**Hand-over after my visit to the regional museums service**

The service wants a clockwork dancing stage on a musical box: three dancers and two violinists in a mirrored room. The boxes go to reading rooms and small museums, where visitors work them and an attendant looks on. It buys by tender, 100 a year. The lowest compliant price wins, and its own workshop must be able to open and repair the boxes.

- **Place:** a shelf with its back to the wall, worked from the front. Largest size is 280 mm wide, 240 mm high and 200 mm deep with the key in place. Mass at most 1.5 kg, since attendants carry it about.
- **Show:** "O du lieber Augustin", all sixteen bars, with the dancers in time to it. At least 2 minutes from one wind. Figures at least 60 mm tall, and hops of at least 2 mm, so that they read from a metre away.
- **Control:** the attendant must be able to stop it at once, and to choose between one playing and repeats.
- **Key:** attendants carry No. 2 clock keys, for a 2.75 mm square.
- **Rough hands:** 1.2 N m on the key, either way; 25 N on any other hand control; 5 N down on a dancer's head at any moment of the dance. Nothing may bend or break.
- **Rooms:** heated, 30 to 60 % humidity over the year. No mains and no batteries.
- **Price:** at most EUR 2,400 delivered.

Our workshop can saw, rout, turn, mill, hob small gears, cut and bend sheet, harden, grind, print in plastic and resin, cast small metal, sew and paint. Outside firms do moulding, stamping and plating. Trade suppliers stock springs, jewels, glass, trimmings and fasteners.

## Design

**Keeping the dance on the beat**

The tune has 16 bars of three beats, so 48 beats, and at 30 s a playing that is 96 beats a minute. My first thought is a bought musical movement with a second clockwork for the dancers. But two governors that differ by 3 % are 1.4 beats apart after one tune. So one spring drives everything through gears.

The barrel turns once to a tune. It drives a second arbor at 8 to 1 (80 teeth to 10). From there 8 to 64 brings the music cylinder back to one turn a tune, and a 1 to 1 crown pair turns a camshaft eight times. Six lobes on the two women's cams give 48 hops, one to a beat. The harlequin's four lobes give 32, two to a bar.

Two minutes needs at least four turns of barrel, and I take five: 5 × 30 = 150 s. The bought spring is 10 × 0.3 × 1,400 mm in a 34 mm barrel on an 8 mm core. It has about 12 turns between run down and coil-bound, so a Geneva finger and six-armed star can keep the wind to about five. I take its torque as 0.12 N m run down and 0.22 N m wound.

That leaves 15 N mm at the second arbor at worst (120 / 8). Lifting three dancers of about 10 g and working the bows takes roughly 100 N mm of work a minute, or 1 N mm at 16 rpm. The stiffest comb tooth pushes back with 0.7 N at 10.6 mm, which is 7 N mm at the cylinder and under 1 N mm at the second arbor.

**Holding the tempo**

An escapement would tick through the music, so an air vane governs. Two more stages, 64 to 8 and 36 to 2, bring it to 1,152 times the barrel's speed, about 2,300 rpm. The last stage is a wheel that drives a worm, which is easily a brake. With a friction of 0.15, a single start of 14.5° would pass about 37 %. Two starts at 30° pass (0.94 − 0.15 × 1.73) / (0.94 + 0.15 × 0.58) = 66 %, before pivot losses. The worm is hardened steel with polished flanks, runs on 0.7 mm pivots, and thrusts up against a jewel.

The train stands between two 1.5 mm brass plates, 22.5 mm apart, laser-cut and bent so that their feet screw to the floor of the box. Three small cocks carry the pivots that the plates cannot: the second arbor's rear one and both of the upright worm's. Each is screwed on, set until its arbor runs free, and then reamed with the back plate for two steady pins. It goes back to the same place after repair, but plate and cocks stay a set.

**Music**

The comb has 36 teeth for 17 notes, because a tooth that still sounds must not be struck again at once. The teeth are 0.4 mm spring steel, from 25.2 mm long for the lowest C to 9.7 mm for the top A. They are slit by laser and soldered between two steel bars. The brass cylinder is 20 mm across and holds 91 driven pins. Its spindle runs on into the motor's back plate, so metal and not wood sets that mesh.

The floor of the box is a 4 mm spruce soundboard. A 2 mm brass base over the same area would weigh 0.44 kg (23 × 11.2 × 0.2 cm × 8.5 g) instead of 0.05 kg, and use up most of what the 1.5 kg limit leaves.

**Making figures hop and turn**

Each dancer stands on a 1.4 mm spring-wire rod, which slides and turns in two brass bushes. A camshaft straight under the rods would cut across the second arbor. So it lies 21 mm behind them, and levers reach forward. They magnify 2.8 times (37.8 / 13.5), so cams of about 20 mm give hops of 3 mm and 5 mm. Each lever tip bears 3 mm off centre under a disc on the rod, so friction should turn the figure a little at each hop. How much must be tried.

A finger on a raised dancer goes straight into this work. At 5 N the cam sees 14 N in the middle of a 127.5 mm span, which is 446 N mm. A 3 mm shaft takes 168 MPa; a 2 mm one would take 568 MPa, about where drawn C45 yields. At the bottom of the hop, a collar on the rod lands on the lower bush after 0.2 mm and relieves the lever.

The violinists stand still on wires through their legs. A thin wire from a crank on each one's shoulder pin hangs through the deck with a brass weight, which only rests on its own lever. Nothing ties the deck to the works.

**Wood that moves**

Between 60 and 30 % humidity I allow spruce 1.1 % across the grain. The 79 mm walls then shrink 0.9 mm and the deck sinks with them. At full lift the harlequin's collar has 1.3 mm below the upper bush, so 0.4 mm stays. If the walls swell instead, the lower bush catches the collar early, and a woman's hop can lose 0.7 mm.

The mirrored wings are plywood, so that their glass does not ride on a moving board. They open at 124° to the back, so the mirrors show the dancers' other side; square side walls would turn the mirrors to each other.

**What the price decides**

Carving five figures at two hours each and EUR 50 an hour would take EUR 500, a fifth of the price. They are printed in resin and painted. The gilt borders are laser-cut and engraved card, because an embossing die would serve only a few hundred pieces a year. Pillars, bushes and cams are free-cutting brass from lathe and mill. Spring, glass, jewel, lace and standard screws are bought.

**Hands on it**

The key enters through the front. For a 2.75 mm key the arbor's square is 2.65 mm. At 1.2 N m it sees 1,200 / (0.208 × 2.65³) = 310 MPa in shear, too much for soft C45, so this arbor is 42CrMo4 with a hardened square. Turned the wrong way, the key loads the pawl with 1.42 N m, spring included, or 190 N. The pawl is hardened too.

Two levers stand 2 mm out of slots in the front. The right one puts its nose into the vane's path. The left one frees or lifts a detent, which drops into a hole in the barrel once a turn and stops the vane after the last note. Wave washers hold both levers where they are put. Two small lined holes also pierce the front.

**Putting together and opening**

Motor, music work and cam frame are built apart and screwed to the soundboard from below, in that order. Then walls and plinth are glued round it. The deck gets its bushes, rods and violinists on the bench, and is laid on; the other figures and the mirrored room follow. Four screws behind the wings hold it, and with them out, deck and stage lift off as one. There are no cables.

**Check against the brief**

- Size: met. 250 mm wide, 214 mm high, 180 mm deep with the key in.
- Mass: about 1 kg by estimate; to be weighed.
- Two minutes: 150 s if the vane keeps each turn to 30 s; to be tested.
- Whole tune, dancers in time: met by the gearing, once the cams are set to the beat at assembly.
- Figures: met; the shortest is 67 mm.
- Hops: met; 3 mm and 5 mm, and 2.3 mm for the women with the walls swollen.
- Stop at once, one playing or repeats: met; the vane stops within half a turn.
- No. 2 key: the square fits; ask the service whether its pipe reaches 20 mm into the collar and is under 7.5 mm thick.
- 1.2 N m on the key: not shown past the square. At full wind, finger and star pass it to the barrel's teeth (1,200 / 20 = 60 N); these, ratchet and pawl must be worked out.
- 25 N on a lever: to be tested sideways, as the spruce edge of the slot takes it; the lever's bending up and down must be worked out.
- 5 N on a dancer: the shaft holds; the crown teeth's load as a lobe drops from under a pressed lever must be worked out. The shaft springs 0.7 mm and the dance may halt while the finger stays.
- Opening for repair: met, but a new cock must be fitted to its plate.
- Rooms: no mains or batteries; 30 to 60 % isn't met yet. The soundboard, glued front and back, shrinks 1.2 mm (112 × 1.1 %) against the side walls and may split; it needs room to move. So does the deck, which shrinks 0.55 mm (50 × 1.1 %) between the two glued dowels under each plywood wing.
- Price: not costed; it must be, delivery included, before the tender. Printed figures, laser-cut card and plates, and bought stock parts serve it.

Weak spots that stay open: a vane's speed follows the root of its torque, so the tempo can sag by a quarter as the spring runs down (√(0.12 / 0.22) = 0.74). The service must say whether that will do, or the spring must change. The crown pair's mesh still depends on the wooden soundboard, so it is coarse, with 0.15 mm of backlash; the board's warp must be worked out. And the worm needs its oil, at an interval still to be set.

design.py (build123d, millimetres) builds the pieces and their assembly, and ends with product, the parts list, where each made piece names the folder of its shop programs. Its other words: bodies: what moves as one, the first standing still; joins: how the copies of a body hold; joints: a tree, each at 0 in the pose drawn; stops: copies that meet at the end of a range; couples: gears, screws, belts and cables; followers: pushed along until they touch; plucks: bent aside at the tip; springs: their two ends; order: each copy with the way it comes from, and how far; show: about six seconds of the product at work; teeth: the notes of a comb; bends: pressed aside as the other moves; yearly: how many are made in a year; spec: the ratings, loads, sizes and flows of such a product; drives: what moves each axis; tolerances: datums, sizes and fits that matter, by piece. Part 1 of 4:

FILE: design.py
"""Clockwork dancing stage: three dancers and two violinists in a mirrored room, on a musical box."""

from math import acos, asin, atan2, cos, degrees, dist, hypot, pi, radians, sin, sqrt, tan

from build123d import *


# ---- Box. x runs right from the centre line, y back from the front face, z up from the table.
BOX_W, BOX_H, WALL = 236, 79, 7
BOX_D = 118
REBATE, BOTTOM = 4, 4
PLINTH = [(0, 0), (4.5, 0), (1.5, 20), (0.8, 21), (0, 21)]  # out from the wall, up
KEY_X, KEY_Z = 8, 29
SLOTS = [(17, 67, 8, 6), (80, 68, 9, 6)]  # x, z, width, height
SLOT_R = 2
PEEP_HOLES, PEEP_D, LINER_BORE = [(35, 64.5), (47, 16.5)], 3, 2.2
LINER_L = 6
COLLAR_D, COLLAR_H, COLLAR_BORE, COLLAR_SEAT = 15.5, 3.5, 7.5, 11
LABEL_X, LABEL_Z, LABEL_W, LABEL_H = 4.5, 67, 15, 8.5
DECK, DECK_LIP, DECK_NOSE, DECK_BEVEL, COVE_R, COVE_OUT, COVE_Z = 10, 1, 7, 30, 3, 7.5, 2.4
DECK_TOP = BOX_H + DECK
DECK_SCREWS = [(s * (BOX_W - WALL) / 2, y) for s in (-1, 1) for y in (BOX_D / 2, 104)]  # behind the wings, so that deck and stage lift off as one
DECK_HOLLOWS, HOLLOW_W, HOLLOW_DEPTH, HOLLOW_R = [(9, 47), (63, 93)], 214, 6.5, 7
CARD, GLUE = 0.5, 0.05
FLOOR = DECK_TOP + CARD

# ---- Stage
BACK_HALF, BACK_Y, WING_ANGLE, POST_X, POST_Y = 62, 112, 56, 112, 7
PANEL, POST, PANEL_H = 4, 6, 115
WING_L = (POST_X - BACK_HALF) / cos(radians(WING_ANGLE))
WING_Y = BACK_Y - WING_L * sin(radians(WING_ANGLE))
POST_L = WING_Y - POST_Y
DOWEL_D, DOWEL_L, BACK_DOWEL, WING_DOWEL, POST_DOWEL = 2, 12, 45, 30, 28
CORNICE_H, BEAD_H, FASCIA_H, BEAD_OUT, FASCIA_OUT = 10, 3, 4, 0.8, 1.5
MIRROR, MIRROR_Z = (72, 92, 1.1), 151.4
MIRROR_MOUNT, MIRROR_WINDOW = (78, 97), (64, 84)
MIRROR_BORDER, MIRROR_BAND, SCALLOP, SCALLOP_H = (86, 105), 5.5, 4.8, 1.4
PICTURE, PICTURE_Z, PICTURE_MOUNT, PICTURE_WINDOW = (70, 48), 156, (90, 66), (66, 44)
PALMETTE, PALMETTE_H, PALMETTE_FOOT, CREST_COUNT, BORDER_COUNT, BORDER_X = 6.3, 9, 3.2, 16, 8, 37.5
ENGRAVE_W, ENGRAVE_DEPTH = 0.3, 0.3
EYELET, PEARL = 3, 1.6  # pitches of the two cornice borders
DADO_H, WING_DADO_H = 21.5, 12
RAIL = [(0, 0), (0, 5.5), (0.8, 5.5), (1.8, 3.6), (1.8, 1.9), (0.8, 0)]  # out from the wall, up

# ---- Spring motor
SHEET, BEND_R = 1.5, 1.5
FRONT_Y, BACK_PLATE_Y = 19, 41.5  # inner faces of the plates
SHAKE, PLAY, PRESS = 0.1, 0.05, 0.03
MODULE, BACKLASH = 0.5, 0.05
BARREL_TEETH, LEAVES, SHIFT = 80, 10, 0.4
SECOND_TEETH, THIRD_LEAVES, THIRD_SHIFT = 64, 8, 0.35
CYLINDER_LEAVES, CYLINDER_TEETH, CYLINDER_SHIFT = 8, 64, 0.35
WORM_TEETH, WORM_STARTS, WORM_MODULE, WORM_HELIX, WORM_SHIFT = 36, 2, 0.7, 30, 0.3  # the wheel's helix angle is the worm's lead angle
WORM_D, WORM_BACKLASH, WORM_FACE = 4, 0.15, 2
WORM_WHEEL_R = WORM_MODULE * WORM_TEETH / 2 / cos(radians(WORM_HELIX))
WORM_PITCH_D = WORM_MODULE * WORM_STARTS / sin(radians(WORM_HELIX))
WORM_LEAD = pi * WORM_PITCH_D * tan(radians(WORM_HELIX))
CROWN_TEETH, CROWN_MODULE, CROWN_PRESSURE, CROWN_FLANK, CROWN_BACKLASH = 20, 0.6, 25, 30, 0.15
CROWN_R = CROWN_MODULE * CROWN_TEETH / 2
SECOND_ANGLE = 66
SECOND_X = KEY_X + MODULE * (BARREL_TEETH + LEAVES) / 2 * cos(radians(SECOND_ANGLE))
SECOND_Z = KEY_Z + MODULE * (BARREL_TEETH + LEAVES) / 2 * sin(radians(SECOND_ANGLE))
THIRD_X = SECOND_X + MODULE * (SECOND_TEETH + THIRD_LEAVES) / 2
WORM_X, WORM_Y = THIRD_X + WORM_WHEEL_R + WORM_PITCH_D / 2, 30
CYLINDER_Z = SECOND_Z - MODULE * (CYLINDER_TEETH + CYLINDER_LEAVES) / 2
PILLARS, PILLAR_D, PILLAR_SPIGOT = [(-12, 13.5), (-12, 48), (60, 13.5), (60, 51)], 6, 4
PLATE_LEFT, PLATE_RIGHT, PLATE_TOP, FOOT_L, FOOT_HOLE, FOOT_XS = -17, 65, 56, 11.3, 6.5, (-8, 56)
CLINCH_HOLE = 4.2
FRONT_WINDOWS = [(43, 28, 26), (3, 43.5, 17), (20.5, 34, 16), (-7.5, 30.5, 12), (47, 48, 10), (26.3, 48, 9), (10, 15.5, 10)]  # x, z, diameter
BACK_WINDOWS = [(31, 22, 23), (3, 43.5, 17), (-5, 26, 14), (47, 47, 12), (9, 17, 11), (28, 41.5, 11), (49, 16, 10)]
PIVOT, ARBOR_PIVOT, ARBOR_D, ARBOR_FLATS, CORE_D = 2, 4.5, 6, 4.6, 8
SQUARE, SQUARE_L, SQUARE_POINT, SOCKET_L, SOCKET_MOUTH = 2.75, 5, 1.4, 4.4, 4.2  # point and mouth lead the key on from anywhere in its collar
BARREL_Y, BARREL_D, BARREL_BORE, BARREL_L, BARREL_FLOOR, BARREL_FACE, COVER_D, COVER_T = 38, 37, 34, 15, 2, 3, 35, 2.5
COVER_PRESS = 0.04  # each cover is turned to its own barrel: 110 MPa in the lip, and it slips at 4 N m
PRISE_D, PRISE_AT = 2, 15.3  # a hole for the hook that draws the cover
SPRING_W, SPRING_T, SPRING_TURNS, HOOK_D, HOOK_L, HOOK_PROUD = 10, 0.3, 21, 2, 2, 0.5
HOOK_NECK, HOOK_NECK_L, HOOK_HEAD_H = 1.5, 0.5, 0.2
SPRING_Y = BARREL_Y - (COVER_T + BARREL_L - BARREL_FLOOR) / 2
RATCHET_TEETH, RATCHET_R, RATCHET_ROOT = 20, 8, 6.8
PAWL_AT, PAWL_HEEL = (-11, -8.5), (9, -1.5)  # from the barrel's axis; the heel from the pawl's
CLICK_WIRE, CLICK_EYE, CLICK_LEG, CLICK_WASHER, CLICK_TAIL, CLICK_KINK, CLICK_PEG, CLICK_HOLE = 0.5, 1.35, 22, 0.3, 4, 0.75, 1.1, 0.6
CLICK_PRELOAD = 6  # degrees that the free spring is bent further than it sits: 0.4 N on the pawl's heel
PAWL_SPRING_AT = (18, PAWL_AT[1] + PAWL_HEEL[1] - CLICK_WIRE / 2 + CLICK_EYE)
GENEVA_C, GENEVA_ARMS, GENEVA_PLAY, STAR_R, STAR_SLOT, STAR_ROOT, STAR_BORE = 12, 6, 0.2, 7.7, 3, 4, 5
FINGER_T, FINGER_DISC, FINGER_TIP, FINGER_W, FINGER_NOTCH, FINGER_NOTCH_Y = 3, 5.3, 7.2, 1.6, 1.1, 4.8
STUD_D, STUD_HEAD, STUD_HEAD_H, STUD_THREAD, STUD_RUN_OUT = 4, 7, 1.3, 4.5, 1.1
SECOND_END, SECOND_PIVOT, SECOND_WHEEL_Y, SECOND_WHEEL_T, SECOND_SEAT, SECOND_HUB = 71.5, 2.5, 22.5, 1.2, 4, 1.8
COCK_W, COCK_Z, COCK_REACH, COCK_FOOT, COCK_CLEAR, COCK_ARM = 12, 55, 21, 15.5, 0.6, 6
COCK_PITCH, COCK_MIDDLE, STEADY_D, STEADY_L = 6, 9.5, 2, 4  # two screws and two steady pins on a square, and its middle from the heel
WORM_L, WORM_STEM, WORM_STEM_Z, WORM_PIVOT, WORM_DOME, WORM_SHAKE, WORM_RELIEF = 9, 3, 63, 0.7, 0.3, 0.2, 0.7  # the relief lies between the upper shoulder and its cock
LOWER_COCK_Z, UPPER_COCK_X, UPPER_COCK_Z = 40.8, 77, 78  # the lower one's top and the upper one's underside
FAN_W, FAN_H, FAN_T, FAN_Z = 36, 11, 0.4, 65.5
JEWEL_D, JEWEL_T = 4, 0.8
KEY_TURN, KEY_PIPE, KEY_HUB, KEY_L, KEY_SLOT = -15, 5, 5.4, 55, 10
BOW_T, BOW_EYE_X, BOW_EYE_Y, BOW_EYE_R, BOW_HOLE, BOW_STEM = 1.5, 12.3, 21, 5.7, 7, 8.6

# ---- Controls. The right lever stops the fan at once; the left one lets the detent stop it at the tune's end
STOP_Y, STOP_Z, STOP_KNOB, STOP_TAB_W, STOP_TAB_L = 13, 66.75, 4, 10, 10.5  # pivots and undersides of both levers
STOP_PROUD = 2  # their ends stand so far out of the face, for a fingertip
TUNE_X, STOP_X = (slot[0] for slot in SLOTS)
TUNE_SWING, STOP_SWING = (degrees(atan2(width / 2, STOP_Y) - asin(STOP_KNOB / 2 / hypot(width / 2, STOP_Y))) for _, _, width, _ in SLOTS)
STOP_NOSE, TUNE_TAIL = (-9.5, 22), 22.5
WAVE_BORE, WAVE_D, WAVE_T, WAVE_H, WAVE_FREE = 4.3, 9, 0.2, 0.7, 1  # 27 N at its working height, and 2 N at a lever's end
DETENT_X, DETENT_Y, DETENT_Z, DETENT_LIFT, DETENT_DROP = -6, 33, 53, 2, 4  # degrees up to play on, and down into the barrel's hole
DETENT_RAMP, DETENT_NOSE, DETENT_CLEAR, DETENT_TIP, DETENT_HOLE = (14, 29.5), (32, 43), 1.2, 0.5, 3  # ramp and nose along x from its arbor

# ---- Music work
BED_FOOT_H, BED_SPIGOT, BED_T, BED_Y, LUG, LUG_W = 13, 4, 3, 44, 3, 8
BED_Z = BOTTOM + BED_FOOT_H
CYLINDER_D, CYLINDER_BORE, CYLINDER_L, CYLINDER_FLOOR, SPINDLE = 20, 18, 46, 1.5, 3
CYLINDER_WHEEL_T, CYLINDER_HUB, HUB_D = 1.5, 0.8, 6
CYLINDER_Y = BED_Y + LUG + SHAKE + CYLINDER_HUB + CYLINDER_WHEEL_T  # its open end
BED_GAP = CYLINDER_L + CYLINDER_WHEEL_T + 2 * (CYLINDER_HUB + SHAKE)
BED_L, BED_WINDOW, BED_CORNER, BED_POCKET, BED_POCKET_DEPTH = BED_GAP + 2 * LUG, 26, 1.6, 5.4, 8.5
BED_SCREWS = [(-17, 28), (22, 11), (17.5, 44)]  # from the cylinder's axis and the bedplate's front
PIN_D, PIN_HOLE, PIN_L, PIN_PROUD = 0.62, 0.6, 1.8, 0.6
BASS_BITE, TREBLE_BITE = 0.15, 0.1  # the short teeth are lifted less: 0.28 against 0.42
COMB_T, COMB_RISE, TOOTH_PITCH, TOOTH_GAP, COMB_Y, COMB_BACK, BAR_T = 0.4, 3.6, 1.2, 0.5, 51.4, 9, 2
COMB_TIP = sqrt((CYLINDER_D / 2 + PIN_PROUD - BASS_BITE) ** 2 - COMB_RISE**2)
BED_H = CYLINDER_Z + COMB_RISE - BED_Z
COMB_EDGE = (26.8, 10)  # where the bed's block begins, from the tips, at the bass and the treble end
SLOT_STEP, ROOT_IN = 0.2, 0.13  # a slot narrows so much past its shorter tooth; a root's fillet begins so far before the bars
STEEL_REED = 828000  # Hz x length squared / thickness of a steel tongue
SCALE = ("C5 C5 C5 D5 D5 E5 E5 F5 G5 G5 G5 G5 B5 B5 C6 C6 D6 D6 E6 E6 F6 F6 G6 G6 G6 C7 C7 C7 D7 D7 E7 E7 F7 G7 G7 A7").split()
# "O du lieber Augustin", sixteen bars to a turn: (beat, note) in each kind of bar
TONIC, DOMINANT = [(0, "C5"), (1, "E6"), (2, "C6")], [(0, "G5"), (1, "F6"), (2, "B5")]
BARS = {
    "a": [(0, "G7"), (1.5, "A7"), (2, "G7"), (2.5, "F7"), (0, "C5"), (1, "G5"), (2, "E6")],
    "b": [(0, "E7"), (1, "C7"), (2, "C7"), *TONIC],
    "c": [(0, "D7"), (1, "G6"), (2, "G6"), *DOMINANT],
    "d": [(0, "E7"), (1, "C7"), (2, "C7"), (0, "E5"), (1, "G5"), (2, "C6")],
    "e": [(0, "D7"), (1, "G6"), (2, "G6"), (0, "D5"), (1, "F5"), (2, "D6")],
    "z": [(0, "C7"), (0, "C5")],
}
TUNE, BEATS = "abcdabczebedabcz", 48

# ---- Dancing work
SHAFT, CAM_Y, LEVER_Y, BRACKET_X, BRACKET_FOOT = 3, 76, 92, 63, 28
CAM_T, CAM_HUB, CAM_HUB_L, CAM_ROOT_R = 3, 8, 7.4, 0.8
DANCER_CAM, HARLEQUIN_CAM = (6, 8.7, 1.2, 1.5), (4, 9, 1.4, 3)  # lobes, flank radius, flank offset, degrees that the drop takes
BOW_CAM, BOW_CAM_R = 16, 1.2  # across its four flanks
LEVER_W, LEVER_BOSS, SPACER_D = 3, 3.5, 5
LEVER_SPINE = [(0, 0), (-7, 10.5), (-14, 12.8), (-20, 12.3), (-29, 6.5), (-35, 6.5), (-37.8, 10)]
LEVER_NOSE, NOSE_R = (-11.3, 7.3), 0.6
BOW_NOSE, BOW_KNEE, TAIL_BEND, TAIL_UP = (-8.6, -8), (-4, -10), 4, 3
CROWN_RIM, CROWN_TIP, CROWN_CUP, CROWN_T, CROWN_FACE, WHEEL_HUB_L = (5.7, 6.5), 0.4, 2, 3.5, 3, 4
DISC_D, DISC_T, DISC_HUB, DISC_H, OFF_CENTRE = 14, 1, 7, 5, 3
DISC_Z = SECOND_Z + LEVER_SPINE[-1][1] + LEVER_W / 2
BUSH_D, BUSH_L, BUSH_BORE, BUSH_FLANGE, BUSH_FLANGE_T, BUSH_SEAT = 4, 3, 1.5, 6, 0.8, 6.5
GUIDE_RAIL = (136, 12, 5)  # rail and bushes leave the rods room to rise further when the walls shrink
ROD_COLLAR_D, ROD_COLLAR_L, ROD_COLLAR_GAP = 3, 1.5, 0.2  # it lands on the lower bush when a dancer is pressed down
WIRE, WIRE_WAY, WIRE_GUIDE, WIRE_EYE, WIRE_HOOK, WIRE_TAIL = 0.5, 2, 0.9, (1.8, 1), 0.9, 2.5
WEIGHT_D, WEIGHT_H, WEIGHT_SCREW, WIRE_END = 8, 6, 4, 1.5  # the last two: heights of its screws and of the wire's end in it

DANCER_X, DANCER_Y, ROD_D, ROD_TOP = 57, 55, 1.4, 38
VIOLINIST_X, VIOLINIST_Y, WIRE_Y = 29.5, 98, 106
LIFTS, FACING, HARLEQUIN_REST = (0.5, 4, 3), (-120, 186, 25), 6  # left dancer, harlequin, right dancer
PEG, NECK_PEG, PEG_L, PEG_PLAY = 1.6, 2.6, 2, 0.1
LEG_WIRE, LEG_WIRE_DOWN, LEG_WIRE_UP = 1.2, 9, 6  # a violinist's armature, and its depth in deck and coat
HIP_X, HIP_PIN, HIP_PIN_L, TENON, EYE_R, EYE_HOLE = 3, 1, 10, 1.8, 1.9, 1.8
# Rows of bodies: z, half width, half depth, y of the middle
FACE = [(0, 2.3, 2.3, 0), (1.6, 2.2, 2.3, 0), (3, 2.4, 3, -0.6), (4.2, 3.1, 3.9, -1), (6.5, 3.9, 4.4, -0.8), (9, 4.1, 4.5, -0.6), (11.5, 3.8, 4.2, -0.5), (13.8, 2, 2.2, 0)]
LADY_HAIR = [(4.2, 3.2, 1.6, 2), (5.5, 4.6, 3.1, 1.5), (8.5, 4.9, 3.8, 1), (11.5, 4.7, 4.6, 0.2), (13.5, 3.9, 4.3, -0.3), (15, 2.4, 2.7, 0), (15.6, 0.6, 0.7, 0.1)]
MAN_HAIR = [(4.6, 3, 1.6, 2.4), (6, 4.8, 3.2, 1.8), (8.5, 5.2, 3.9, 1.3), (11, 4.9, 4.7, 0.2), (12.6, 4.2, 4.6, -0.4), (14, 2.7, 3, -0.2), (14.6, 0.6, 0.7, 0)]
BOB = [(4, 3.4, 2, 2.2), (5, 4.9, 3.3, 1.8), (6.3, 5.3, 3.7, 1.6), (8.5, 4.7, 3.8, 1), (11.5, 4.5, 4.2, 0.3)]
CHIGNON = [(2.4, 2.4, 1.2, 4.4), (3.6, 3.7, 2.4, 4.5), (7, 4.1, 3.2, 4.5), (10, 3.7, 2.8, 4.3), (11.9, 1.8, 1, 3.2)]
LOCKS, LOCK_DEPTH = 14, 0.05  # carved strands round a head, and their depth as a share of its radius
CAP, CAP_Z, CAP_SEQUINS = [(4.7, 0), (4.8, 1.2), (2.9, 6), (1, 9.4), (0.3, 9.9)], 10.4, 6
BODICE = [(41, 3.7, 3.6, 0), (43, 4.1, 3.6, -0.2), (46, 5.2, 4.1, -0.6), (48.5, 6, 3.7, -0.3), (50.3, 5.3, 3, 0), (51.5, 3.3, 2.6, 0), (52.1, 2.5, 2.4, 0)]
LADY_SHOULDER, LADY_HIP = (5.2, 48.2), (1.9, 33.2)  # x, z and y, z
HIPS, WAIST = [(30, 5.4, 3.2, 1), (33, 5.9, 3.8, 0.9), (36, 5.2, 3.6, 0.4), (38, 3.3, 3.1, 0)], 7
# Legs hang from the hip pin
LADY_LEG = [(-32.6, 1.6, 3.4, -2), (-31.7, 1.7, 3.2, -1.8), (-30.3, 1.4, 2, -0.7), (-28.5, 1.3, 1.4, 0), (-24, 1.5, 1.6, 0), (-18, 1.9, 2.1, 0.1), (-13, 1.8, 1.9, 0), (-8, 2.1, 2.2, 0), (-3.9, 2, 2.1, 0)]
HARLEQUIN_LEG = [(-23.6, 1.3, 2.9, -1.6), (-22.8, 1.4, 2.7, -1.4), (-21.6, 1.2, 1.6, -0.4), (-20.2, 1.15, 1.2, 0), (-16, 1.6, 1.7, 0.1), (-11, 1.9, 2, 0), (-7, 2.1, 2.2, 0), (-4.4, 2.1, 2.2, 0)]
TUNIC = [(20.3, 9.9, 6.8, 0), (23, 8.9, 6.1, 0), (27, 7, 4.9, 0), (29.5, 5.6, 4, 0), (32, 5.7, 4, 0), (37, 7, 4.5, -0.2), (41.5, 8.1, 4.7, -0.3), (45.5, 8.2, 4.1, 0), (47.8, 6.4, 3.3, 0), (49.2, 2.8, 2.6, 0)]
HARLEQUIN_SHOULDER, HARLEQUIN_HIP, BELT = (7.4, 44.2), (-1.9, 24), (29.2, 2, 6, 4.4)
COAT = [(29.5, 7.2, 5, 0), (35, 6.6, 4.6, 0), (41.5, 5.1, 3.7, 0), (46, 5.4, 4, -0.2), (52, 6.4, 4.4, -0.4), (56, 6.8, 4.1, -0.1), (59, 5.8, 3.4, 0), (60.8, 2.8, 2.7, 0)]
STAPLE_Z, STAPLE_T, STAPLE_WAY = 37.5, 1, 1.2  # it guides the wire, and is one piece with the coat
MAN_SHOULDER, SHOULDER_PIN, SHOULDER_PIN_L, CRANK_T, STANCE = (6, 56), 2, 12, 1, 3.7
MAN_LEG = [(0, 1.7, 3.6, -2), (1, 1.8, 3.4, -1.8), (2.6, 1.5, 2.1, -0.7), (4.5, 1.3, 1.4, 0), (9, 1.6, 1.8, 0), (14, 2.1, 2.3, 0), (19, 2, 2.1, -0.2), (25, 2.2, 2.3, 0), (29.5, 2.2, 2.3, 0)]
# Stations of arms: x, y, z, radius
HANGING_ARM = [(6, 0, 50.2, 0.7), (6.3, 0, 48.2, 1.9), (8.3, 0, 43.6, 1.9), (10.8, 0, 39.4, 1.7), (14.3, -0.5, 34.6, 1.5), (16.4, -0.8, 31, 1.1), (17.3, -1, 29, 1.3), (17.8, -1, 27.4, 0.6)]
RAISED_ARM = [(6, 0, 50.2, 0.7), (6.3, 0, 48.2, 1.9), (8, 0.2, 44, 1.9), (9.8, -0.4, 40.2, 1.8), (11, -4.6, 37, 1.5), (11.7, -8.4, 35, 1.1), (12, -10.3, 33.9, 1.3), (12.1, -11.8, 33, 0.6)]
AKIMBO_ARM = [(5.6, 0, 45.4, 1.8), (8.4, 0, 44.4, 2.9), (13, 0, 40.2, 2.7), (17.4, 0, 35.4, 3), (14.8, 0, 30.6, 2.2), (11.9, 0, 26.4, 1.5), (10.9, 0, 24.4, 1.6), (10.5, 0, 22.8, 0.8)]
BOW_ARMS = {
    "blue": [(-6.9, 1.5, 58.2, 1.1), (-7.3, 0, 56, 2.5), (-7.6, -4, 52, 2.3), (-6.8, -9, 48.6, 2.4), (-4.6, -13.5, 52.4, 2), (-2.6, -17.6, 56.6, 1.4), (-1.6, -19.6, 58.8, 2), (-1.2, -20.6, 60.6, 1)],
    "brown": [(-6.9, 1.5, 58.2, 1.1), (-7.3, 0, 56, 2.5), (-8.8, -4.6, 52, 2.3), (-10, -10, 48.6, 2.4), (-10.6, -15.4, 50.6, 2), (-10.6, -20, 53, 1.4), (-10.4, -22.4, 54.6, 2), (-10.2, -24, 56, 1)],
}
VIOLIN_ARMS = {
    "blue": [(6.2, 1.4, 58, 1.1), (7.4, 0, 56, 2.5), (11, -3.4, 53, 2.3), (14.4, -7.4, 51, 2.4), (12.6, -11.4, 53.6, 2), (10.4, -14.6, 56.4, 1.4), (9.1, -15.9, 58.4, 2), (8.5, -16.5, 60.8, 1.5)],
    "brown": [(6.2, 1.4, 58, 1.1), (7.2, 0, 56, 2.5), (9, -4.2, 52.6, 2.3), (9.6, -9, 50.2, 2.4), (6.8, -13.4, 52.6, 2), (3.8, -17, 55.4, 1.4), (2.2, -18.3, 57.4, 2), (1.8, -18.7, 59.8, 1.5)],
}
VIOLINS = {"blue": ((1.6, -5, 60.6), (8.7, -16.8, 60.6)), "brown": ((1.8, -5.2, 60), (1.8, -19.4, 59.6))}  # tail, middle of the neck
BOW_TIPS, HEAD_TURNS = {"blue": (6.5, -4, 77.5), "brown": (1.5, -7.5, 76.5)}, {"blue": 15, "brown": -20}
VIOLIN_T, VIOLIN_NECK, VIOLIN_PEG_X, BOW_WIRE, BOW_GAP = 2, 1.4, 13.3, 0.5, 1.5
# Skirts: z, radius, depth of the gathers
CLOTH, GATHERS = 0.5, 11
LONG_SKIRT = [(16.5, 16.3, 0), (22, 15.4, 0.35), (29, 13.4, 0.7), (34.5, 11.2, 0.8), (38, 8, 0.7), (39.5, 4.6, 0.2), (40.2, 3.6, 0), (41, 3.55, 0)]
SHORT_SKIRT = [(20.5, 15.4, 0), (25, 15, 0.3), (29.5, 14, 0.8), (34, 10.8, 0.9), (37.6, 7.4, 0.7), (39.5, 4.5, 0.2), (40.2, 3.6, 0), (41, 3.55, 0)]
LACE_LOOPS, LACE_H, LACE_T = 36, 3.6, 0.45

UP, DOWN = (Align.CENTER, Align.CENTER, Align.MIN), (Align.CENTER, Align.CENTER, Align.MAX)


# ---- Sketches and bodies that many pieces share
def polar(radius, angle):
    return radius * cos(radians(angle)), radius * sin(radians(angle))


def turned_by(point, angle):
    return polar(hypot(*point), degrees(atan2(point[1], point[0])) + angle)


def shape(points):
    """A face through (x, y); (x, y, r) rounds that corner."""
    face = Face(Wire.make_polygon([p[:2] for p in points]))
    for x, y, radius in (p for p in points if len(p) == 3):
        face = face.fillet_2d(radius, [face.vertices().sort_by_distance((x, y, 0))[0]])
    return face if face.normal_at().Z > 0 else -face


def arcs(points):
    """A face through (x, y); (x, y, xm, ym) is reached by an arc through xm, ym."""
    edges = [Edge.make_three_point_arc(a[:2], b[2:], b[:2]) if len(b) == 4 else Edge.make_line(a[:2], b[:2]) for a, b in zip(points[-1:] + points, points)]
    face = Face(Wire(edges))
    return face if face.normal_at().Z > 0 else -face


def strap(points, width):
    """A band with round ends along a row of points."""
    with BuildSketch() as band:
        for a, b in zip(points, points[1:]):
            with Locations(((a[0] + b[0]) / 2, (a[1] + b[1]) / 2)):
                SlotCenterToCenter(dist(a, b), width, rotation=degrees(atan2(b[1] - a[1], b[0] - a[0])))
    return band.sketch


def steps(*lengths, bore=0, start=0):
    """Half section (radius, z) of a turned piece from (diameter, length, lead-in at its start, lead-in at its end)."""
    points, z = [(bore / 2, start)], start
    for diameter, length, first, last in ((*s, 0, 0)[:4] for s in lengths):
        r = diameter / 2
        points += [(r - first, z), (r, z + first)] if first else [(r, z)]
        z += length
        points += [(r, z - last), (r - last, z)] if last else [(r, z)]
    return points + [(bore / 2, z)]


def half(points):
    return Plane.XZ * shape(points)


def tip_d(teeth, shift=0, module=MODULE):
    return module * (teeth + 2 + 2 * shift)


def tooth_gap(teeth, shift=0, module=MODULE, pressure=20, backlash=BACKLASH, helix=0):
    """The gap between two involute teeth, half a pitch from +x."""
    pitch = module * teeth / 2 / cos(radians(helix))
    angle = atan2(tan(radians(pressure)), cos(radians(helix)))
    base, root, tip = pitch * cos(angle), pitch - (1.25 - shift) * module, pitch + (1.05 + shift) * module
    thick = (pi / 2 + 2 * shift * tan(radians(pressure))) / teeth - backlash / 2 / pitch

    def flank(r, far):
        roll = acos(min(base / r, 1))
        turn = degrees(thick + tan(angle) - angle - tan(roll) + roll)
        return polar(r, 360 / teeth - turn if far else turn)

    low = max(base, root)
    mid = low + 0.4 * (tip - low)
    near, far = ([flank(root, side)] if root < low - 0.01 else [] for side in (False, True))
    return arcs([*near, flank(low, False), (*flank(tip, False), *flank(mid, False)), polar(tip + 0.1, 180 / teeth), flank(tip, True), (*flank(low, True), *flank(mid, True)), *far])


def tooth_gaps(teeth, z, **form):
    gap = tooth_gap(teeth, **form)
    return [gap.moved(Location((0, 0, z), (0, 0, k * 360 / teeth))) for k in range(teeth)]


def elbow(left, right):
    """The bend between a sheet that lies on XY and a flange that rises from y = 0."""
    centre = BEND_R + SHEET
    with BuildPart() as bend:
        with BuildSketch(Plane.YZ.offset(left)):
            with Locations((centre, centre)):
                Circle(centre)
                Circle(BEND_R, mode=Mode.SUBTRACT)
            Rectangle(centre, centre, align=Align.MIN, mode=Mode.INTERSECT)
        extrude(amount=right - left)
    return bend.part


def smooth(rows, count):
    """Rows at even steps, on curves through the given ones that never overshoot."""
    gaps = [dist(a[:4], b[:4]) for a, b in zip(rows, rows[1:])]
    rates = [[(v - u) / h for u, v in zip(a, b)] for a, b, h in zip(rows, rows[1:], gaps)]
    slopes = [rates[0], *([2 * p * q / (p + q) if p * q > 0 else 0 for p, q in zip(a, b)] for a, b in zip(rates, rates[1:])), rates[-1]]
    out = []
    for i in range(count):
        s, k = i * sum(gaps) / (count - 1), 0
        while k < len(gaps) - 1 and s > gaps[k]:
            s, k = s - gaps[k], k + 1
        t, h = s / gaps[k], gaps[k]
        out.append([(1 + 2 * t) * (1 - t) ** 2 * a + t * (1 - t) ** 2 * h * p + t * t * (3 - 2 * t) * b + t * t * (t - 1) * h * q for a, b, p, q in zip(rows[k], rows[k + 1], slopes[k], slopes[k + 1])])
    return out


def oval(z, wide, deep, y, plane=Plane.XY, locks=0):
    count = 2 * locks or 12
    reach = [(1 + LOCK_DEPTH * (k % 2 - 0.5) * bool(locks), 2 * pi * k / count) for k in range(count)]
    points = [plane.from_local_coords((r * wide * sin(t), y + r * deep * cos(t), z)) for r, t in reach]
    return Wire([Edge.make_spline(points, periodic=True, parameters=list(range(count + 1)))])


def trunk(rows, count=16, locks=0):
    """An upright body through oval rows."""
    return Solid.make_loft([oval(*row, locks=locks) for row in smooth(rows, count)])


def limb(stations, side=1):
    """Upper arm and forearm through round stations, mitred at the fourth, the elbow; side -1 gives the mirror image."""
    points = [Vector(side * x, y, z) for x, y, z, _ in stations]
    runs = [(b - a).normalized() for a, b in zip(points, points[1:])]
    ways = [(a + b).normalized() for a, b in zip(runs[:1] + runs, runs + runs[-1:])]
    normal = (points[3] - points[1]).cross(points[-2] - points[3]).normalized()
    rows = [(*p, s[3], s[3] / sqrt(w.dot(run)), *w) for p, s, w, run in zip(points, stations, ways, runs + runs[-1:])]

    def ring(x, y, z, thick, wide, *way):
        way = Vector(way).normalized()
        return oval(0, thick, wide, 0, Plane((x, y, z), normal - way * normal.dot(way), way))

    return Solid.make_loft([ring(*row) for row in smooth(rows[:4], 9)]).fuse(Solid.make_loft([ring(*row) for row in smooth(rows[3:], 12)]))


def on_trunk(rows, angle, z):
    """The plane on a body's skin at height z, so many degrees round from its front."""
    _, wide, deep, y = min(smooth(rows, 200), key=lambda row: abs(row[0] - z))
    s, c = sin(radians(angle)), cos(radians(angle))
    return Plane((wide * s, y - deep * c, z), z_dir=(s / wide, -c / deep, 0))


# ---- Box; each wall lies on its outer face, with its foot along y = 0 and its top toward -y
def make_rear_wall():
    with BuildPart() as wall:
        Box(BOX_W, BOX_H, WALL, align=(Align.CENTER, Align.MAX, Align.MIN))
        with BuildSketch(Plane.XY.offset(WALL)):
            with GridLocations(BOX_W, 0, 2, 1):
                Rectangle(2 * WALL, 2 * BOX_H)
            Rectangle(BOX_W, 2 * BOTTOM)
        extrude(amount=-REBATE, mode=Mode.SUBTRACT)
    return wall.part


def make_front_wall():
    with BuildPart() as wall:
        add(make_rear_wall())
        with BuildSketch():
            for x, z, width, height in SLOTS:
                with Locations((x, -z)):
                    RectangleRounded(width, height, SLOT_R)
            with Locations((KEY_X, -KEY_Z)):
                Circle(COLLAR_SEAT / 2)
            with Locations([(x, -z) for x, z in PEEP_HOLES]):
                Circle(PEEP_D / 2)
        extrude(amount=WALL, mode=Mode.SUBTRACT)
    return wall.part


INNER_W, INNER_D = BOX_W - 2 * (WALL - REBATE), BOX_D - 2 * (WALL - REBATE)
SIDE_PILOTS, PILOT_D, PILOT_DEPTH = sorted({s * (y - BOX_D / 2) for _, y in DECK_SCREWS[:2] for s in (-1, 1)}), 1.4, 12


def make_side_wall():
    with BuildPart() as wall:
        Box(INNER_D, BOX_H, WALL, align=(Align.CENTER, Align.MAX, Align.MIN))
        with Locations((0, 0, WALL)):
            Box(INNER_D, 2 * BOTTOM, REBATE, align=DOWN, mode=Mode.SUBTRACT)
        with Locations([Plane((x, -BOX_H, WALL / 2), z_dir=(0, -1, 0)) for x in SIDE_PILOTS]):
            Hole(PILOT_D / 2, PILOT_DEPTH)
    return wall.part


BRACKET_Y, BRACKET_SCREWS = (CAM_Y + LEVER_Y) / 2, (-9, 9)
FOOT_SCREWS = [(x, y - FOOT_HOLE) for y in (FRONT_Y, BACK_PLATE_Y + SHEET) for x in FOOT_XS]
FOOT_SCREWS += [(x + FOOT_HOLE, BRACKET_Y + y) for x in (-BRACKET_X - SHEET, BRACKET_X) for y in BRACKET_SCREWS]
BED_FIXINGS = [(SECOND_X + x, BED_Y + y) for x, y in BED_SCREWS]
BOARD_HOLES = [*FOOT_SCREWS, *BED_FIXINGS]
M3_CLEAR, M3_HEAD, M3_SINK = 3.4, 6.72, 7.2


def make_soundboard():
    """Its origin lies under the middle of the box's front face."""
    with BuildPart() as board:
        with Locations((0, BOX_D / 2)):
            Box(INNER_W, INNER_D, BOTTOM, align=UP)
        with Locations([Plane((x, y, 0), z_dir=(0, 0, -1)) for x, y in BOARD_HOLES]):
            CounterSinkHole(M3_CLEAR / 2, M3_SINK / 2, counter_sink_angle=90)
    return board.part


def make_plinth(length=BOX_W):
    """A mitred strip along x, with its back on y = 0 and its face toward -y."""
    out = PLINTH[1][0]
    with BuildPart() as strip:
        extrude(Plane.YZ * shape([(-y, z) for y, z in PLINTH]), amount=length, both=True)
        extrude(shape([(-length / 2 + 1, 1), (-length / 2 - 2 * out, -2 * out), (length / 2 + 2 * out, -2 * out), (length / 2 - 1, 1)]), amount=BOX_H, both=True, mode=Mode.INTERSECT)
    return strip.part


def make_side_plinth():
    return make_plinth(BOX_D)


def make_front_plinth():
    with BuildPart() as strip:
        add(make_plinth())
        with Locations(Plane((PEEP_HOLES[1][0], 0, PEEP_HOLES[1][1]), z_dir=(0, 1, 0))):
            Hole(PEEP_D / 2)
    return strip.part


def deck_section(span):
    """The moulded edge on both sides: bevel, nose and cove."""
    nose = DECK - (DECK_NOSE - DECK_LIP) * tan(radians(DECK_BEVEL))
    with BuildSketch() as section:
        edge = [(span / 2 + COVE_OUT - COVE_R, 0), (span / 2 + COVE_OUT - COVE_R, COVE_Z), (span / 2 + DECK_NOSE, COVE_Z), (span / 2 + DECK_NOSE, nose), (span / 2 + DECK_LIP, DECK)]
        Polygon(*edge, *[(-x, z) for x, z in edge[::-1]], align=None)
        with Locations([(s * (span / 2 + COVE_OUT), COVE_Z) for s in (-1, 1)]):
            Circle(COVE_R, mode=Mode.SUBTRACT)
    return section.sketch


def on_wall(wall, x=0, z=0, out=0):
    """A place on the stage's back (0), a wing (1, -1) or a post (2, -2): x along it from its middle, z up, out into the room."""
    side = -1 if wall < 0 else 1
    x0, y0, angle = [(0, BACK_Y, 0), ((BACK_HALF + POST_X) / 2, (BACK_Y + WING_Y) / 2, WING_ANGLE), (POST_X, (WING_Y + POST_Y) / 2, 90)][abs(wall)]
    return Pos(side * x0, y0) * Rot(0, 0, -side * angle) * Rot(90, 0, 0) * Pos(x, z, out)


DANCERS = [(k * DANCER_X, DANCER_Y) for k in (-1, 0, 1)]
WIRE_WAYS = [(s * (VIOLINIST_X + WIRE_HOOK), WIRE_Y) for s in (-1, 1)]
LEG_WIRES = [(s * VIOLINIST_X + k * STANCE, VIOLINIST_Y) for s in (-1, 1) for k in (-1, 1)]
BACK_DOWELS = [(s * BACK_DOWEL, BACK_Y + PANEL / 2) for s in (-1, 1)]
SIDE_DOWELS = [*(tuple(on_wall(1, s * WING_DOWEL, 0, -PANEL / 2).position)[:2] for s in (-1, 1)), (POST_X + POST / 2, POST_DOWEL)]
DOWELS = [*BACK_DOWELS, *((s * x, y) for s in (-1, 1) for x, y in SIDE_DOWELS)]
DOWEL_HOLE, DOWEL_DEPTH = DOWEL_D + GLUE, DOWEL_L / 2 + 0.5
WOOD_CLEAR, WOOD_SINK = 2.2, 4.2


def make_deck():
    """Its origin lies over the middle of the box's front face."""
    with BuildPart() as deck:
        extrude(Plane.XZ * deck_section(BOX_W), amount=BOX_W, both=True)
        extrude(Pos(0, BOX_D / 2) * (Plane.YZ * deck_section(BOX_D)), amount=BOX_W, both=True, mode=Mode.INTERSECT)
        with BuildSketch():
            for near, far in DECK_HOLLOWS:
                with Locations((0, (near + far) / 2)):
                    RectangleRounded(HOLLOW_W, far - near, HOLLOW_R)
        extrude(amount=HOLLOW_DEPTH, mode=Mode.SUBTRACT)
        with Locations((0, 0, DECK)):
            with Locations(DANCERS):
                CounterBoreHole(BUSH_D / 2, BUSH_SEAT / 2, BUSH_FLANGE_T)
            with Locations(WIRE_WAYS):
                Hole(WIRE_GUIDE / 2)
            with Locations(LEG_WIRES):
                Hole((LEG_WIRE + GLUE) / 2, LEG_WIRE_DOWN)
            with Locations(DOWELS):
                Hole(DOWEL_HOLE / 2, DOWEL_DEPTH)
            with Locations(DECK_SCREWS):
                CounterSinkHole(WOOD_CLEAR / 2, WOOD_SINK / 2, counter_sink_angle=90)
    return deck.part


def make_guide_rail():
    with BuildPart() as rail:
        Box(*GUIDE_RAIL, align=UP)
        with GridLocations(DANCER_X, 0, 3, 1):
            Hole(BUSH_D / 2)
    return rail.part


def make_floor_paper():
    edge = [(BOX_W / 2, 0), (BOX_W / 2, POST_Y - 0.2), (POST_X - 0.2, POST_Y - 0.2), (POST_X - 0.2, WING_Y), (BACK_HALF - 0.1, BACK_Y - 0.2)]
    with BuildPart() as paper:
        extrude(shape(edge + [(-x, y) for x, y in edge[::-1]]), amount=CARD)
        with Locations(DANCERS + WIRE_WAYS):
            Hole(WIRE_WAY / 2)
        with Locations(LEG_WIRES):
            Hole(LEG_WIRE / 2 + 0.15)
    return paper.part


COLLAR = [(COLLAR_BORE / 2, -WALL + 1), (COLLAR_SEAT / 2 - 0.55, -WALL + 1), (COLLAR_SEAT / 2 - GLUE, -WALL + 1.5), (COLLAR_SEAT / 2 - GLUE, 0), (COLLAR_D / 2, 0), (COLLAR_D / 2, COLLAR_H, 2.8), (COLLAR_BORE / 2, COLLAR_H)]


def make_key_collar():
    with BuildPart() as collar:
        revolve(half(COLLAR))
    return collar.part


LINER = steps((PEEP_D - 2 * GLUE, LINER_L, 0.1), bore=LINER_BORE, start=-LINER_L)


def make_hole_liner():
    with BuildPart() as liner:
        revolve(half(LINER))
    return liner.part


def card(width, height, window=None):
    with BuildPart() as sheet:
        with BuildSketch():
            Rectangle(width, height)
            if window:
                Rectangle(*window, mode=Mode.SUBTRACT)
        extrude(amount=CARD)
    return sheet.part


def make_label():
    return card(LABEL_W, LABEL_H)


# ---- Stage; panels have their face on z = 0, their length along x and their height along y
MITRE = tan(radians(WING_ANGLE / 2))


def panel(length, mitres, dowel):
    with BuildPart() as board:
        extrude(half([(-length / 2, 0), (-length / 2 - mitres[0] * PANEL, -PANEL), (length / 2 + mitres[1] * PANEL, -PANEL), (length / 2, 0)]), amount=PANEL_H / 2, both=True)
        with Locations([Plane((x, s * PANEL_H / 2, -PANEL / 2), z_dir=(0, s, 0)) for x in (-dowel, dowel) for s in (-1, 1)]):
            Hole(DOWEL_HOLE / 2, DOWEL_DEPTH)
    return board.part


def make_back_panel():
    return panel(2 * BACK_HALF, (MITRE, MITRE), BACK_DOWEL)


def make_wing():
    return panel(WING_L, (MITRE, 0), WING_DOWEL)


POST_SECTION = [(0, 0), (POST, 0), (POST, POST_L + POST / tan(radians(WING_ANGLE))), (0, POST_L)]


def make_post():
    """Upright, with the inner front edge on the z axis; the left one stands on its head."""
    with BuildPart() as post:
        extrude(shape(POST_SECTION), amount=PANEL_H / 2, both=True)
        with Locations([Plane((POST / 2, POST_DOWEL - POST_Y, s * PANEL_H / 2), z_dir=(0, 0, s)) for s in (-1, 1)]):
            Hole(DOWEL_HOLE / 2, DOWEL_DEPTH)
    return post.part


DOWEL = steps((DOWEL_D, DOWEL_L, 0.2, 0.2))


def make_dowel():
    with BuildPart() as dowel:
        revolve(half(DOWEL))
    return dowel.part


def cornice_plan(side, out):
    """Outline of the back (0), left (-1) or right (1) cornice, standing out from the walls by out."""

    def line(inward):
        return [(BACK_HALF - inward * MITRE, BACK_Y - inward), (POST_X - inward, WING_Y - inward * tan(radians(45 - WING_ANGLE / 2))), (POST_X - inward, POST_Y - out)]

    inner, outer = line(out), line(-POST - out)
    if side:
        return [(side * x, y) for x, y in inner + outer[::-1]]
    return [inner[0], outer[0], (-outer[0][0], outer[0][1]), (-inner[0][0], inner[0][1])]


def cornice_dowels(side):
    return [(side * x, y) for x, y in SIDE_DOWELS] if side else BACK_DOWELS


def cornice(side):
    """Bead, frieze and fascia; the origin lies over the middle of the box's front face."""
    with BuildPart() as moulding:
        extrude(shape(cornice_plan(side, BEAD_OUT)), amount=BEAD_H)
        extrude(Pos(0, 0, BEAD_H) * shape(cornice_plan(side, 0)), amount=CORNICE_H - BEAD_H - FASCIA_H)
        extrude(Pos(0, 0, CORNICE_H) * shape(cornice_plan(side, FASCIA_OUT)), amount=-FASCIA_H)
        with Locations([Plane((x, y, 0), z_dir=(0, 0, -1)) for x, y in cornice_dowels(side)]):
            Hole(DOWEL_HOLE / 2, DOWEL_DEPTH)
    return moulding.part


def make_back_cornice():
    return cornice(0)


def make_left_cornice():
    return cornice(-1)


def make_right_cornice():
    return cornice(1)


TRIM_L = (2 * BACK_HALF - 3, WING_L - 3, POST_L - 1)  # strips on the back, a wing and a post


def dado_rail(length):
    with BuildPart() as rail:
        extrude(Plane.YZ * shape([(up, out) for out, up in RAIL]), amount=length / 2, both=True)
    return rail.part


def make_back_rail():
    return dado_rail(TRIM_L[0])


def make_post_rail():
    return dado_rail(TRIM_L[2])


def make_back_dado():
    return card(TRIM_L[0], DADO_H)


def make_wing_dado():
    return card(TRIM_L[1], WING_DADO_H)


def make_post_dado():
    return card(TRIM_L[2], DADO_H)


def make_foot_dado():
    return card(POST, DADO_H)


def make_mirror():
    with BuildPart() as glass:
        Box(*MIRROR, align=UP)
    return glass.part


def make_mirror_mount():
    return card(*MIRROR_MOUNT, MIRROR_WINDOW)


def make_picture():
    return card(*PICTURE)


def make_picture_mount():
    return card(*PICTURE_MOUNT, PICTURE_WINDOW)


def scallops(a, b, count, rise):
    """Arcs from a to b that bulge to the right of the way."""
    dx, dy = (b[0] - a[0]) / count, (b[1] - a[1]) / count
    nx, ny = rise * dy / hypot(dx, dy), -rise * dx / hypot(dx, dy)
    return [(a[0] + k * dx, a[1] + k * dy, a[0] + (k - 0.5) * dx + nx, a[1] + (k - 0.5) * dy + ny) for k in range(1, count + 1)]


def rays(x, y, toward, spread, inner, lengths):
    """A fan of engraved lines."""
    angles = [toward + spread * (k - (len(lengths) - 1) / 2) for k in range(len(lengths))]
    return [tuple((x + u, y + v) for u, v in (polar(inner, a), polar(outer, a))) for a, outer in zip(angles, lengths)]

def engraving(lines):
    groove = lambda a, b: Face.make_rect(dist(a, b), ENGRAVE_W).moved(Location(((a[0] + b[0]) / 2, (a[1] + b[1]) / 2, CARD), (0, 0, degrees(atan2(b[1] - a[1], b[0] - a[0])))))
    return [Solid.extrude(groove(a, b), (0, 0, -ENGRAVE_DEPTH)) for a, b in lines]


def palmette_lines(count):
    end = count * PALMETTE / 2 - 0.6
    fans = [line for k in range(count) for line in rays((k - (count - 1) / 2) * PALMETTE, PALMETTE_FOOT, 90, 17, 1.6, (3.7, 4.7, 5.1, 4.7, 3.7))]
    return fans + [((-end, y), (end, y)) for y in (1.4, 2.3)]


def palmette_border(count):
    """A row of palmettes over a beaded edge, pierced between them."""
    end, shoulder = count * PALMETTE / 2, PALMETTE_H - 2.2
    with BuildPart() as border:
        extrude(arcs([(-end, 0.5), *scallops((-end, 0.5), (end, 0.5), 4 * count, 0.5), (end, shoulder), *scallops((end, shoulder), (-end, shoulder), count, PALMETTE_H - shoulder)]), amount=CARD)
        with Locations((0, PALMETTE_FOOT + 1)), GridLocations(PALMETTE, 0, count - 1, 1):
            Hole(0.7)
        add(engraving(palmette_lines(count)), mode=Mode.SUBTRACT)
    return border.part


def make_picture_crest():
    return palmette_border(CREST_COUNT)


def make_picture_border():
    return palmette_border(BORDER_COUNT)


def mirror_sides():
    w, h = (size / 2 - SCALLOP_H for size in MIRROR_BORDER)
    corners = [(-w, -h), (w, -h), (w, h), (-w, h)]
    return [(a, b, round(dist(a, b) / SCALLOP)) for a, b in zip(corners, corners[1:] + corners[:1])]


def mirror_lines():
    lines = []
    for k, (a, b, count) in enumerate(mirror_sides()):
        out = 90 * k - 90
        for *_, x, y in scallops(a, b, count, -1.9)[1:-1]:
            lines += rays(x, y, out, 30, 0.8, (2.3, 2.7, 2.3))
        (ix, iy), (ax, ay) = polar(-2.9, out), polar(3.3, out + 90)
        lines.append(((a[0] + ix + ax, a[1] + iy + ay), (b[0] + ix - ax, b[1] + iy - ay)))
    return lines


def make_mirror_border():
    with BuildPart() as border:
        extrude(arcs([p for a, b, count in mirror_sides() for p in scallops(a, b, count, SCALLOP_H)]), amount=CARD)
        Box(*(size - 2 * MIRROR_BAND for size in MIRROR_BORDER), 4 * CARD, mode=Mode.SUBTRACT)
        add(engraving(mirror_lines()), mode=Mode.SUBTRACT)
    return border.part


def eyelet_border(length):
    """A row of pierced rings over a row of beads, for the fascia."""
    count, end = round(length / EYELET), length / 2
    with BuildPart() as border:
        extrude(arcs([(-end, 0.5), *scallops((-end, 0.5), (end, 0.5), 2 * count, 0.5), (end, FASCIA_H - 0.8), *scallops((end, FASCIA_H - 0.8), (-end, FASCIA_H - 0.8), count, 0.9)]), amount=CARD)
        with Locations((0, FASCIA_H - 1.5)), GridLocations(length / count, 0, count, 1):
            Hole(0.65)
    return border.part


def make_back_eyelets():
    return eyelet_border(TRIM_L[0])


def make_wing_eyelets():
    return eyelet_border(TRIM_L[1])


def make_post_eyelets():
    return eyelet_border(TRIM_L[2])


def pearl_border(length):
    count, end = round(length / PEARL), length / 2
    with BuildPart() as border:
        extrude(arcs([(-end, -0.4), *scallops((-end, -0.4), (end, -0.4), count, 0.5), (end, 0.4), *scallops((end, 0.4), (-end, 0.4), count, 0.5)]), amount=CARD)
    return border.part


def make_back_pearls():
    return pearl_border(TRIM_L[0])


def make_wing_pearls():
    return pearl_border(TRIM_L[1])


# ---- Spring motor; round pieces have their z toward the front of the box
KNEE = BEND_R + SHEET


def in_plate(x, z):
    """A plate's origin lies under the barrel's axis, on the soundboard."""
    return x - KEY_X, z - BOTTOM


def plate(outline, windows):
    left, right = PLATE_LEFT - KEY_X, PLATE_RIGHT - KEY_X
    with BuildPart() as frame:
        extrude(shape([(left, KNEE), (right, KNEE), *((*in_plate(x, z), *r) for x, z, *r in outline)]), amount=SHEET)
        add(elbow(left, right))
        extrude(half([(left, KNEE), (right, KNEE), (right, FOOT_L, 2), (left, FOOT_L, 2)]), amount=-SHEET)
        for x, z, diameter in [*windows, *((x, z, PILLAR_SPIGOT) for x, z in PILLARS), (KEY_X, KEY_Z, ARBOR_PIVOT), (THIRD_X, SECOND_Z, PIVOT), (DETENT_X, DETENT_Z, PIVOT)]:
            with Locations(in_plate(x, z)):
                Hole(diameter / 2)
        with Locations([Plane((x - KEY_X, SHEET, FOOT_HOLE), z_dir=(0, 1, 0)) for x in FOOT_XS]):
            Hole(CLINCH_HOLE / 2, SHEET)
    return frame.part


PAWL_SEAT, CLICK_SEAT = [in_plate(KEY_X + x, KEY_Z + z) for x, z in (PAWL_AT, PAWL_SPRING_AT)]
CLICK_ANCHOR = (CLICK_SEAT[0] - CLICK_TAIL - CLICK_KINK, CLICK_SEAT[1] + CLICK_EYE)
M2_CLEAR, PINION_WAY, STUD_HOLE = 2.4, 7, 3.1
SPINDLE_BORE, STEADY_TIGHT, STEADY_SLIP = SPINDLE + PRESS, STEADY_D - 0.02, STEADY_D + 0.02
COCK_SCREWS, COCK_PINS = ([(way * s * COCK_PITCH / 2, COCK_MIDDLE + s * COCK_PITCH / 2) for s in (-1, 1)] for way in (1, -1))  # across a cock, and from its heel
STOP_TABS = [in_plate(x, STOP_Z) for x in (TUNE_X, STOP_X)]
STOP_SEATS = [(*at, FRONT_Y - STOP_Y) for at in STOP_TABS]
COCK_TAB = in_plate(UPPER_COCK_X, UPPER_COCK_Z)


def under_second_cock(holes):
    return [(*in_plate(SECOND_X - x, COCK_Z + y), 0) for x, y in holes]


def under_lower_cock(holes):
    return [(*in_plate(WORM_X - x, LOWER_COCK_Z - y), 0) for x, y in holes]


def under_upper_cock(holes):
    return [(COCK_TAB[0] + x, COCK_TAB[1], y) for x, y in holes]


def tab(at, width, length, corner):
    """A tab that is bent forward from a plate's upper edge."""
    w = width / 2
    with BuildPart() as flange:
        add(elbow(-w, w).moved(Location(at, 180)))
        extrude(Pos(at) * half([(-w, KNEE), (w, KNEE), (w, length, corner), (-w, length, corner)]), amount=SHEET)
    return flange.part


def make_front_plate():
    """Two horns with tabs at their tops carry the levers."""
    w, heel = STOP_TAB_W / 2, STOP_Z - KNEE
    right = [(PLATE_RIGHT, PLATE_TOP - 11, 3), (STOP_X + w, PLATE_TOP + 1, 3), (STOP_X + w, heel), (STOP_X - w, heel), (STOP_X - w, heel - 2.5, 2), (PLATE_RIGHT + 1, PLATE_TOP, 3)]
    left = [(TUNE_X + w, PLATE_TOP, 2), (TUNE_X + w, heel), (TUNE_X - w, heel), (TUNE_X - w, PLATE_TOP, 2)]
    with BuildPart() as frame:
        add(plate([*right, *left, (PLATE_LEFT, PLATE_TOP, 5)], FRONT_WINDOWS))
        add([tab(at, STOP_TAB_W, STOP_TAB_L, 3) for at in STOP_TABS])
        for at, diameter in ((in_plate(SECOND_X, SECOND_Z), PIVOT), (PAWL_SEAT, STUD_HOLE), (CLICK_SEAT, M2_CLEAR), (CLICK_ANCHOR, CLICK_HOLE)):
            with Locations(at):
                Hole(diameter / 2)
        with Locations([Plane(seat, z_dir=(0, 1, 0)) for seat in STOP_SEATS]):
            Hole(STUD_HOLE / 2, SHEET)
    return frame.part


def make_back_plate():
    """It locates all three cocks by their steady pins, and the cylinder by its spindle."""
    w, heel, top = COCK_W / 2, UPPER_COCK_Z - KNEE, COCK_Z + COCK_FOOT
    right = [(PLATE_RIGHT, PLATE_TOP - 11, 3), (UPPER_COCK_X + w, PLATE_TOP + 6, 3), (UPPER_COCK_X + w, heel), (UPPER_COCK_X - w, heel), (UPPER_COCK_X - w, PLATE_TOP + 8, 3), (PLATE_RIGHT - 2, PLATE_TOP, 3)]
    left = [(SECOND_X + w, PLATE_TOP, 2), (SECOND_X + w, top, 2), (SECOND_X - w, top, 2), (SECOND_X - w, PLATE_TOP, 2)]
    with BuildPart() as frame:
        add(plate([*right, *left, (PLATE_LEFT, PLATE_TOP, 5)], BACK_WINDOWS))
        add(tab(COCK_TAB, COCK_W, COCK_FOOT, 2))
        for places, diameter in (
            ([in_plate(SECOND_X, SECOND_Z)], PINION_WAY),
            ([in_plate(SECOND_X, CYLINDER_Z)], SPINDLE_BORE),
            (under_second_cock(COCK_SCREWS), 2),  # M2
            (under_lower_cock(COCK_SCREWS), M2_CLEAR),
            (under_second_cock(COCK_PINS) + under_lower_cock(COCK_PINS), STEADY_SLIP),
        ):
            with Locations(places):
                Hole(diameter / 2)
        for holes, diameter in ((COCK_SCREWS, 2), (COCK_PINS, STEADY_SLIP)):  # M2
            with Locations([Plane(at, z_dir=(0, 1, 0)) for at in under_upper_cock(holes)]):
                Hole(diameter / 2, SHEET)
    return frame.part


SPIGOT_L, PILLAR_TAP = SHEET - 0.2, 7
PILLAR = steps((PILLAR_SPIGOT - PLAY, SPIGOT_L, 0.2), (PILLAR_D, BACK_PLATE_Y - FRONT_Y), (PILLAR_SPIGOT - PLAY, SPIGOT_L, 0, 0.2), start=-SPIGOT_L)


def make_pillar():
    with BuildPart() as pillar:
        revolve(half(PILLAR))
        with Locations(Plane((0, 0, PILLAR[0][1]), z_dir=(0, 0, -1)), Plane((0, 0, PILLAR[-1][1]))):
            Hole(2.5 / 2, PILLAR_TAP)  # M2.5
    return pillar.part


HOOK_Z = BARREL_Y - SPRING_Y
BARREL = steps((BARREL_D, BARREL_L - BARREL_FACE, 0.3), (tip_d(BARREL_TEETH, -SHIFT), BARREL_FACE), bore=ARBOR_D)[1:]
BARREL += [(ARBOR_D / 2, BARREL_L - BARREL_FLOOR), (BARREL_BORE / 2, BARREL_L - BARREL_FLOOR), (BARREL_BORE / 2, COVER_T), (COVER_D / 2, COVER_T), (COVER_D / 2, 0)]


DETENT_SEAT = Plane((*polar(BARREL_D / 2, 90 - KEY_TURN), BARREL_Y - DETENT_Y), (0, 0, 1), (*polar(1, 90 - KEY_TURN), 0))


def make_barrel():
    """It turns once to a tune, and its second hole comes under the detent's finger after the last note."""
    with BuildPart() as barrel:
        revolve(half(BARREL))
        extrude(tooth_gaps(BARREL_TEETH, BARREL_L - BARREL_FACE, shift=-SHIFT), amount=BARREL_FACE, mode=Mode.SUBTRACT)
        with Locations(Plane((0, BARREL_D / 2, HOOK_Z), z_dir=(0, 1, 0))):
            Hole(HOOK_D / 2, 2 * HOOK_L)
        with Locations(DETENT_SEAT):
            Hole(DETENT_HOLE / 2, DETENT_HOLE)
    return barrel.part


COVER = steps((COVER_D + COVER_PRESS, COVER_T, 0, 0.2), bore=ARBOR_D)


def make_barrel_cover():
    with BuildPart() as cover:
        revolve(half(COVER))
        with Locations((0, -GENEVA_C)):
            Hole(STUD_D / 2)
        with Locations((0, PRISE_AT)):
            Hole(PRISE_D / 2)
    return cover.part


# Arbors are measured from their rear end; each step is (diameter, y at which it ends)
def arbor(rear, *stations, nose=0.2):
    ends = [rear, *(y for _, y in stations)]
    last = len(stations) - 1
    return steps(*((d, a - b, 0.2 * (k == 0), nose * (k == last)) for k, ((d, _), a, b) in enumerate(zip(stations, ends, ends[1:]))))


ARBOR_END, SQUARE_Y, RATCHET_Y = BACK_PLATE_Y + SHEET, FRONT_Y - SHEET - 1, FRONT_Y + SHEET + 2 * SHAKE
BARREL_ARBOR = arbor(ARBOR_END, (ARBOR_PIVOT - PLAY, BACK_PLATE_Y - SHAKE), (ARBOR_D - PLAY, BARREL_Y - COVER_T - PLAY), (CORE_D, BARREL_Y - BARREL_L + BARREL_FLOOR + PLAY), (ARBOR_D - PLAY, FRONT_Y + SHAKE), (ARBOR_PIVOT - PLAY, SQUARE_Y - SQUARE_L), nose=(ARBOR_PIVOT - PLAY - SQUARE_POINT) / 2)
FLAT_SPANS = [(ARBOR_END - BACK_PLATE_Y + SHAKE, ARBOR_END - BARREL_Y - SHAKE), (ARBOR_END - RATCHET_Y, ARBOR_END - FRONT_Y - SHAKE)]


def make_barrel_arbor():
    with BuildPart() as shaft:
        revolve(half(BARREL_ARBOR))
        for low, high in FLAT_SPANS:  # for the stop finger and the ratchet
            with Locations((0, 0, low)), GridLocations(0, ARBOR_FLATS + 2, 1, 2):
                Box(CORE_D, 2, high - low, align=UP, mode=Mode.SUBTRACT)
        with Locations((0, 0, ARBOR_END - SQUARE_Y)), PolarLocations((SQUARE - SHAKE) / 2 + 1, 4):
            Box(2, CORE_D, SQUARE_L, align=UP, mode=Mode.SUBTRACT)
        with Locations(Plane((0, CORE_D / 2, ARBOR_END - SPRING_Y), z_dir=(0, 1, 0))):
            Hole(HOOK_D / 2)
    return shaft.part


HOOK = steps((HOOK_D + PRESS, HOOK_L - HOOK_NECK_L - HOOK_HEAD_H, 0.2), (HOOK_NECK, HOOK_NECK_L), (HOOK_D + PRESS, HOOK_HEAD_H))
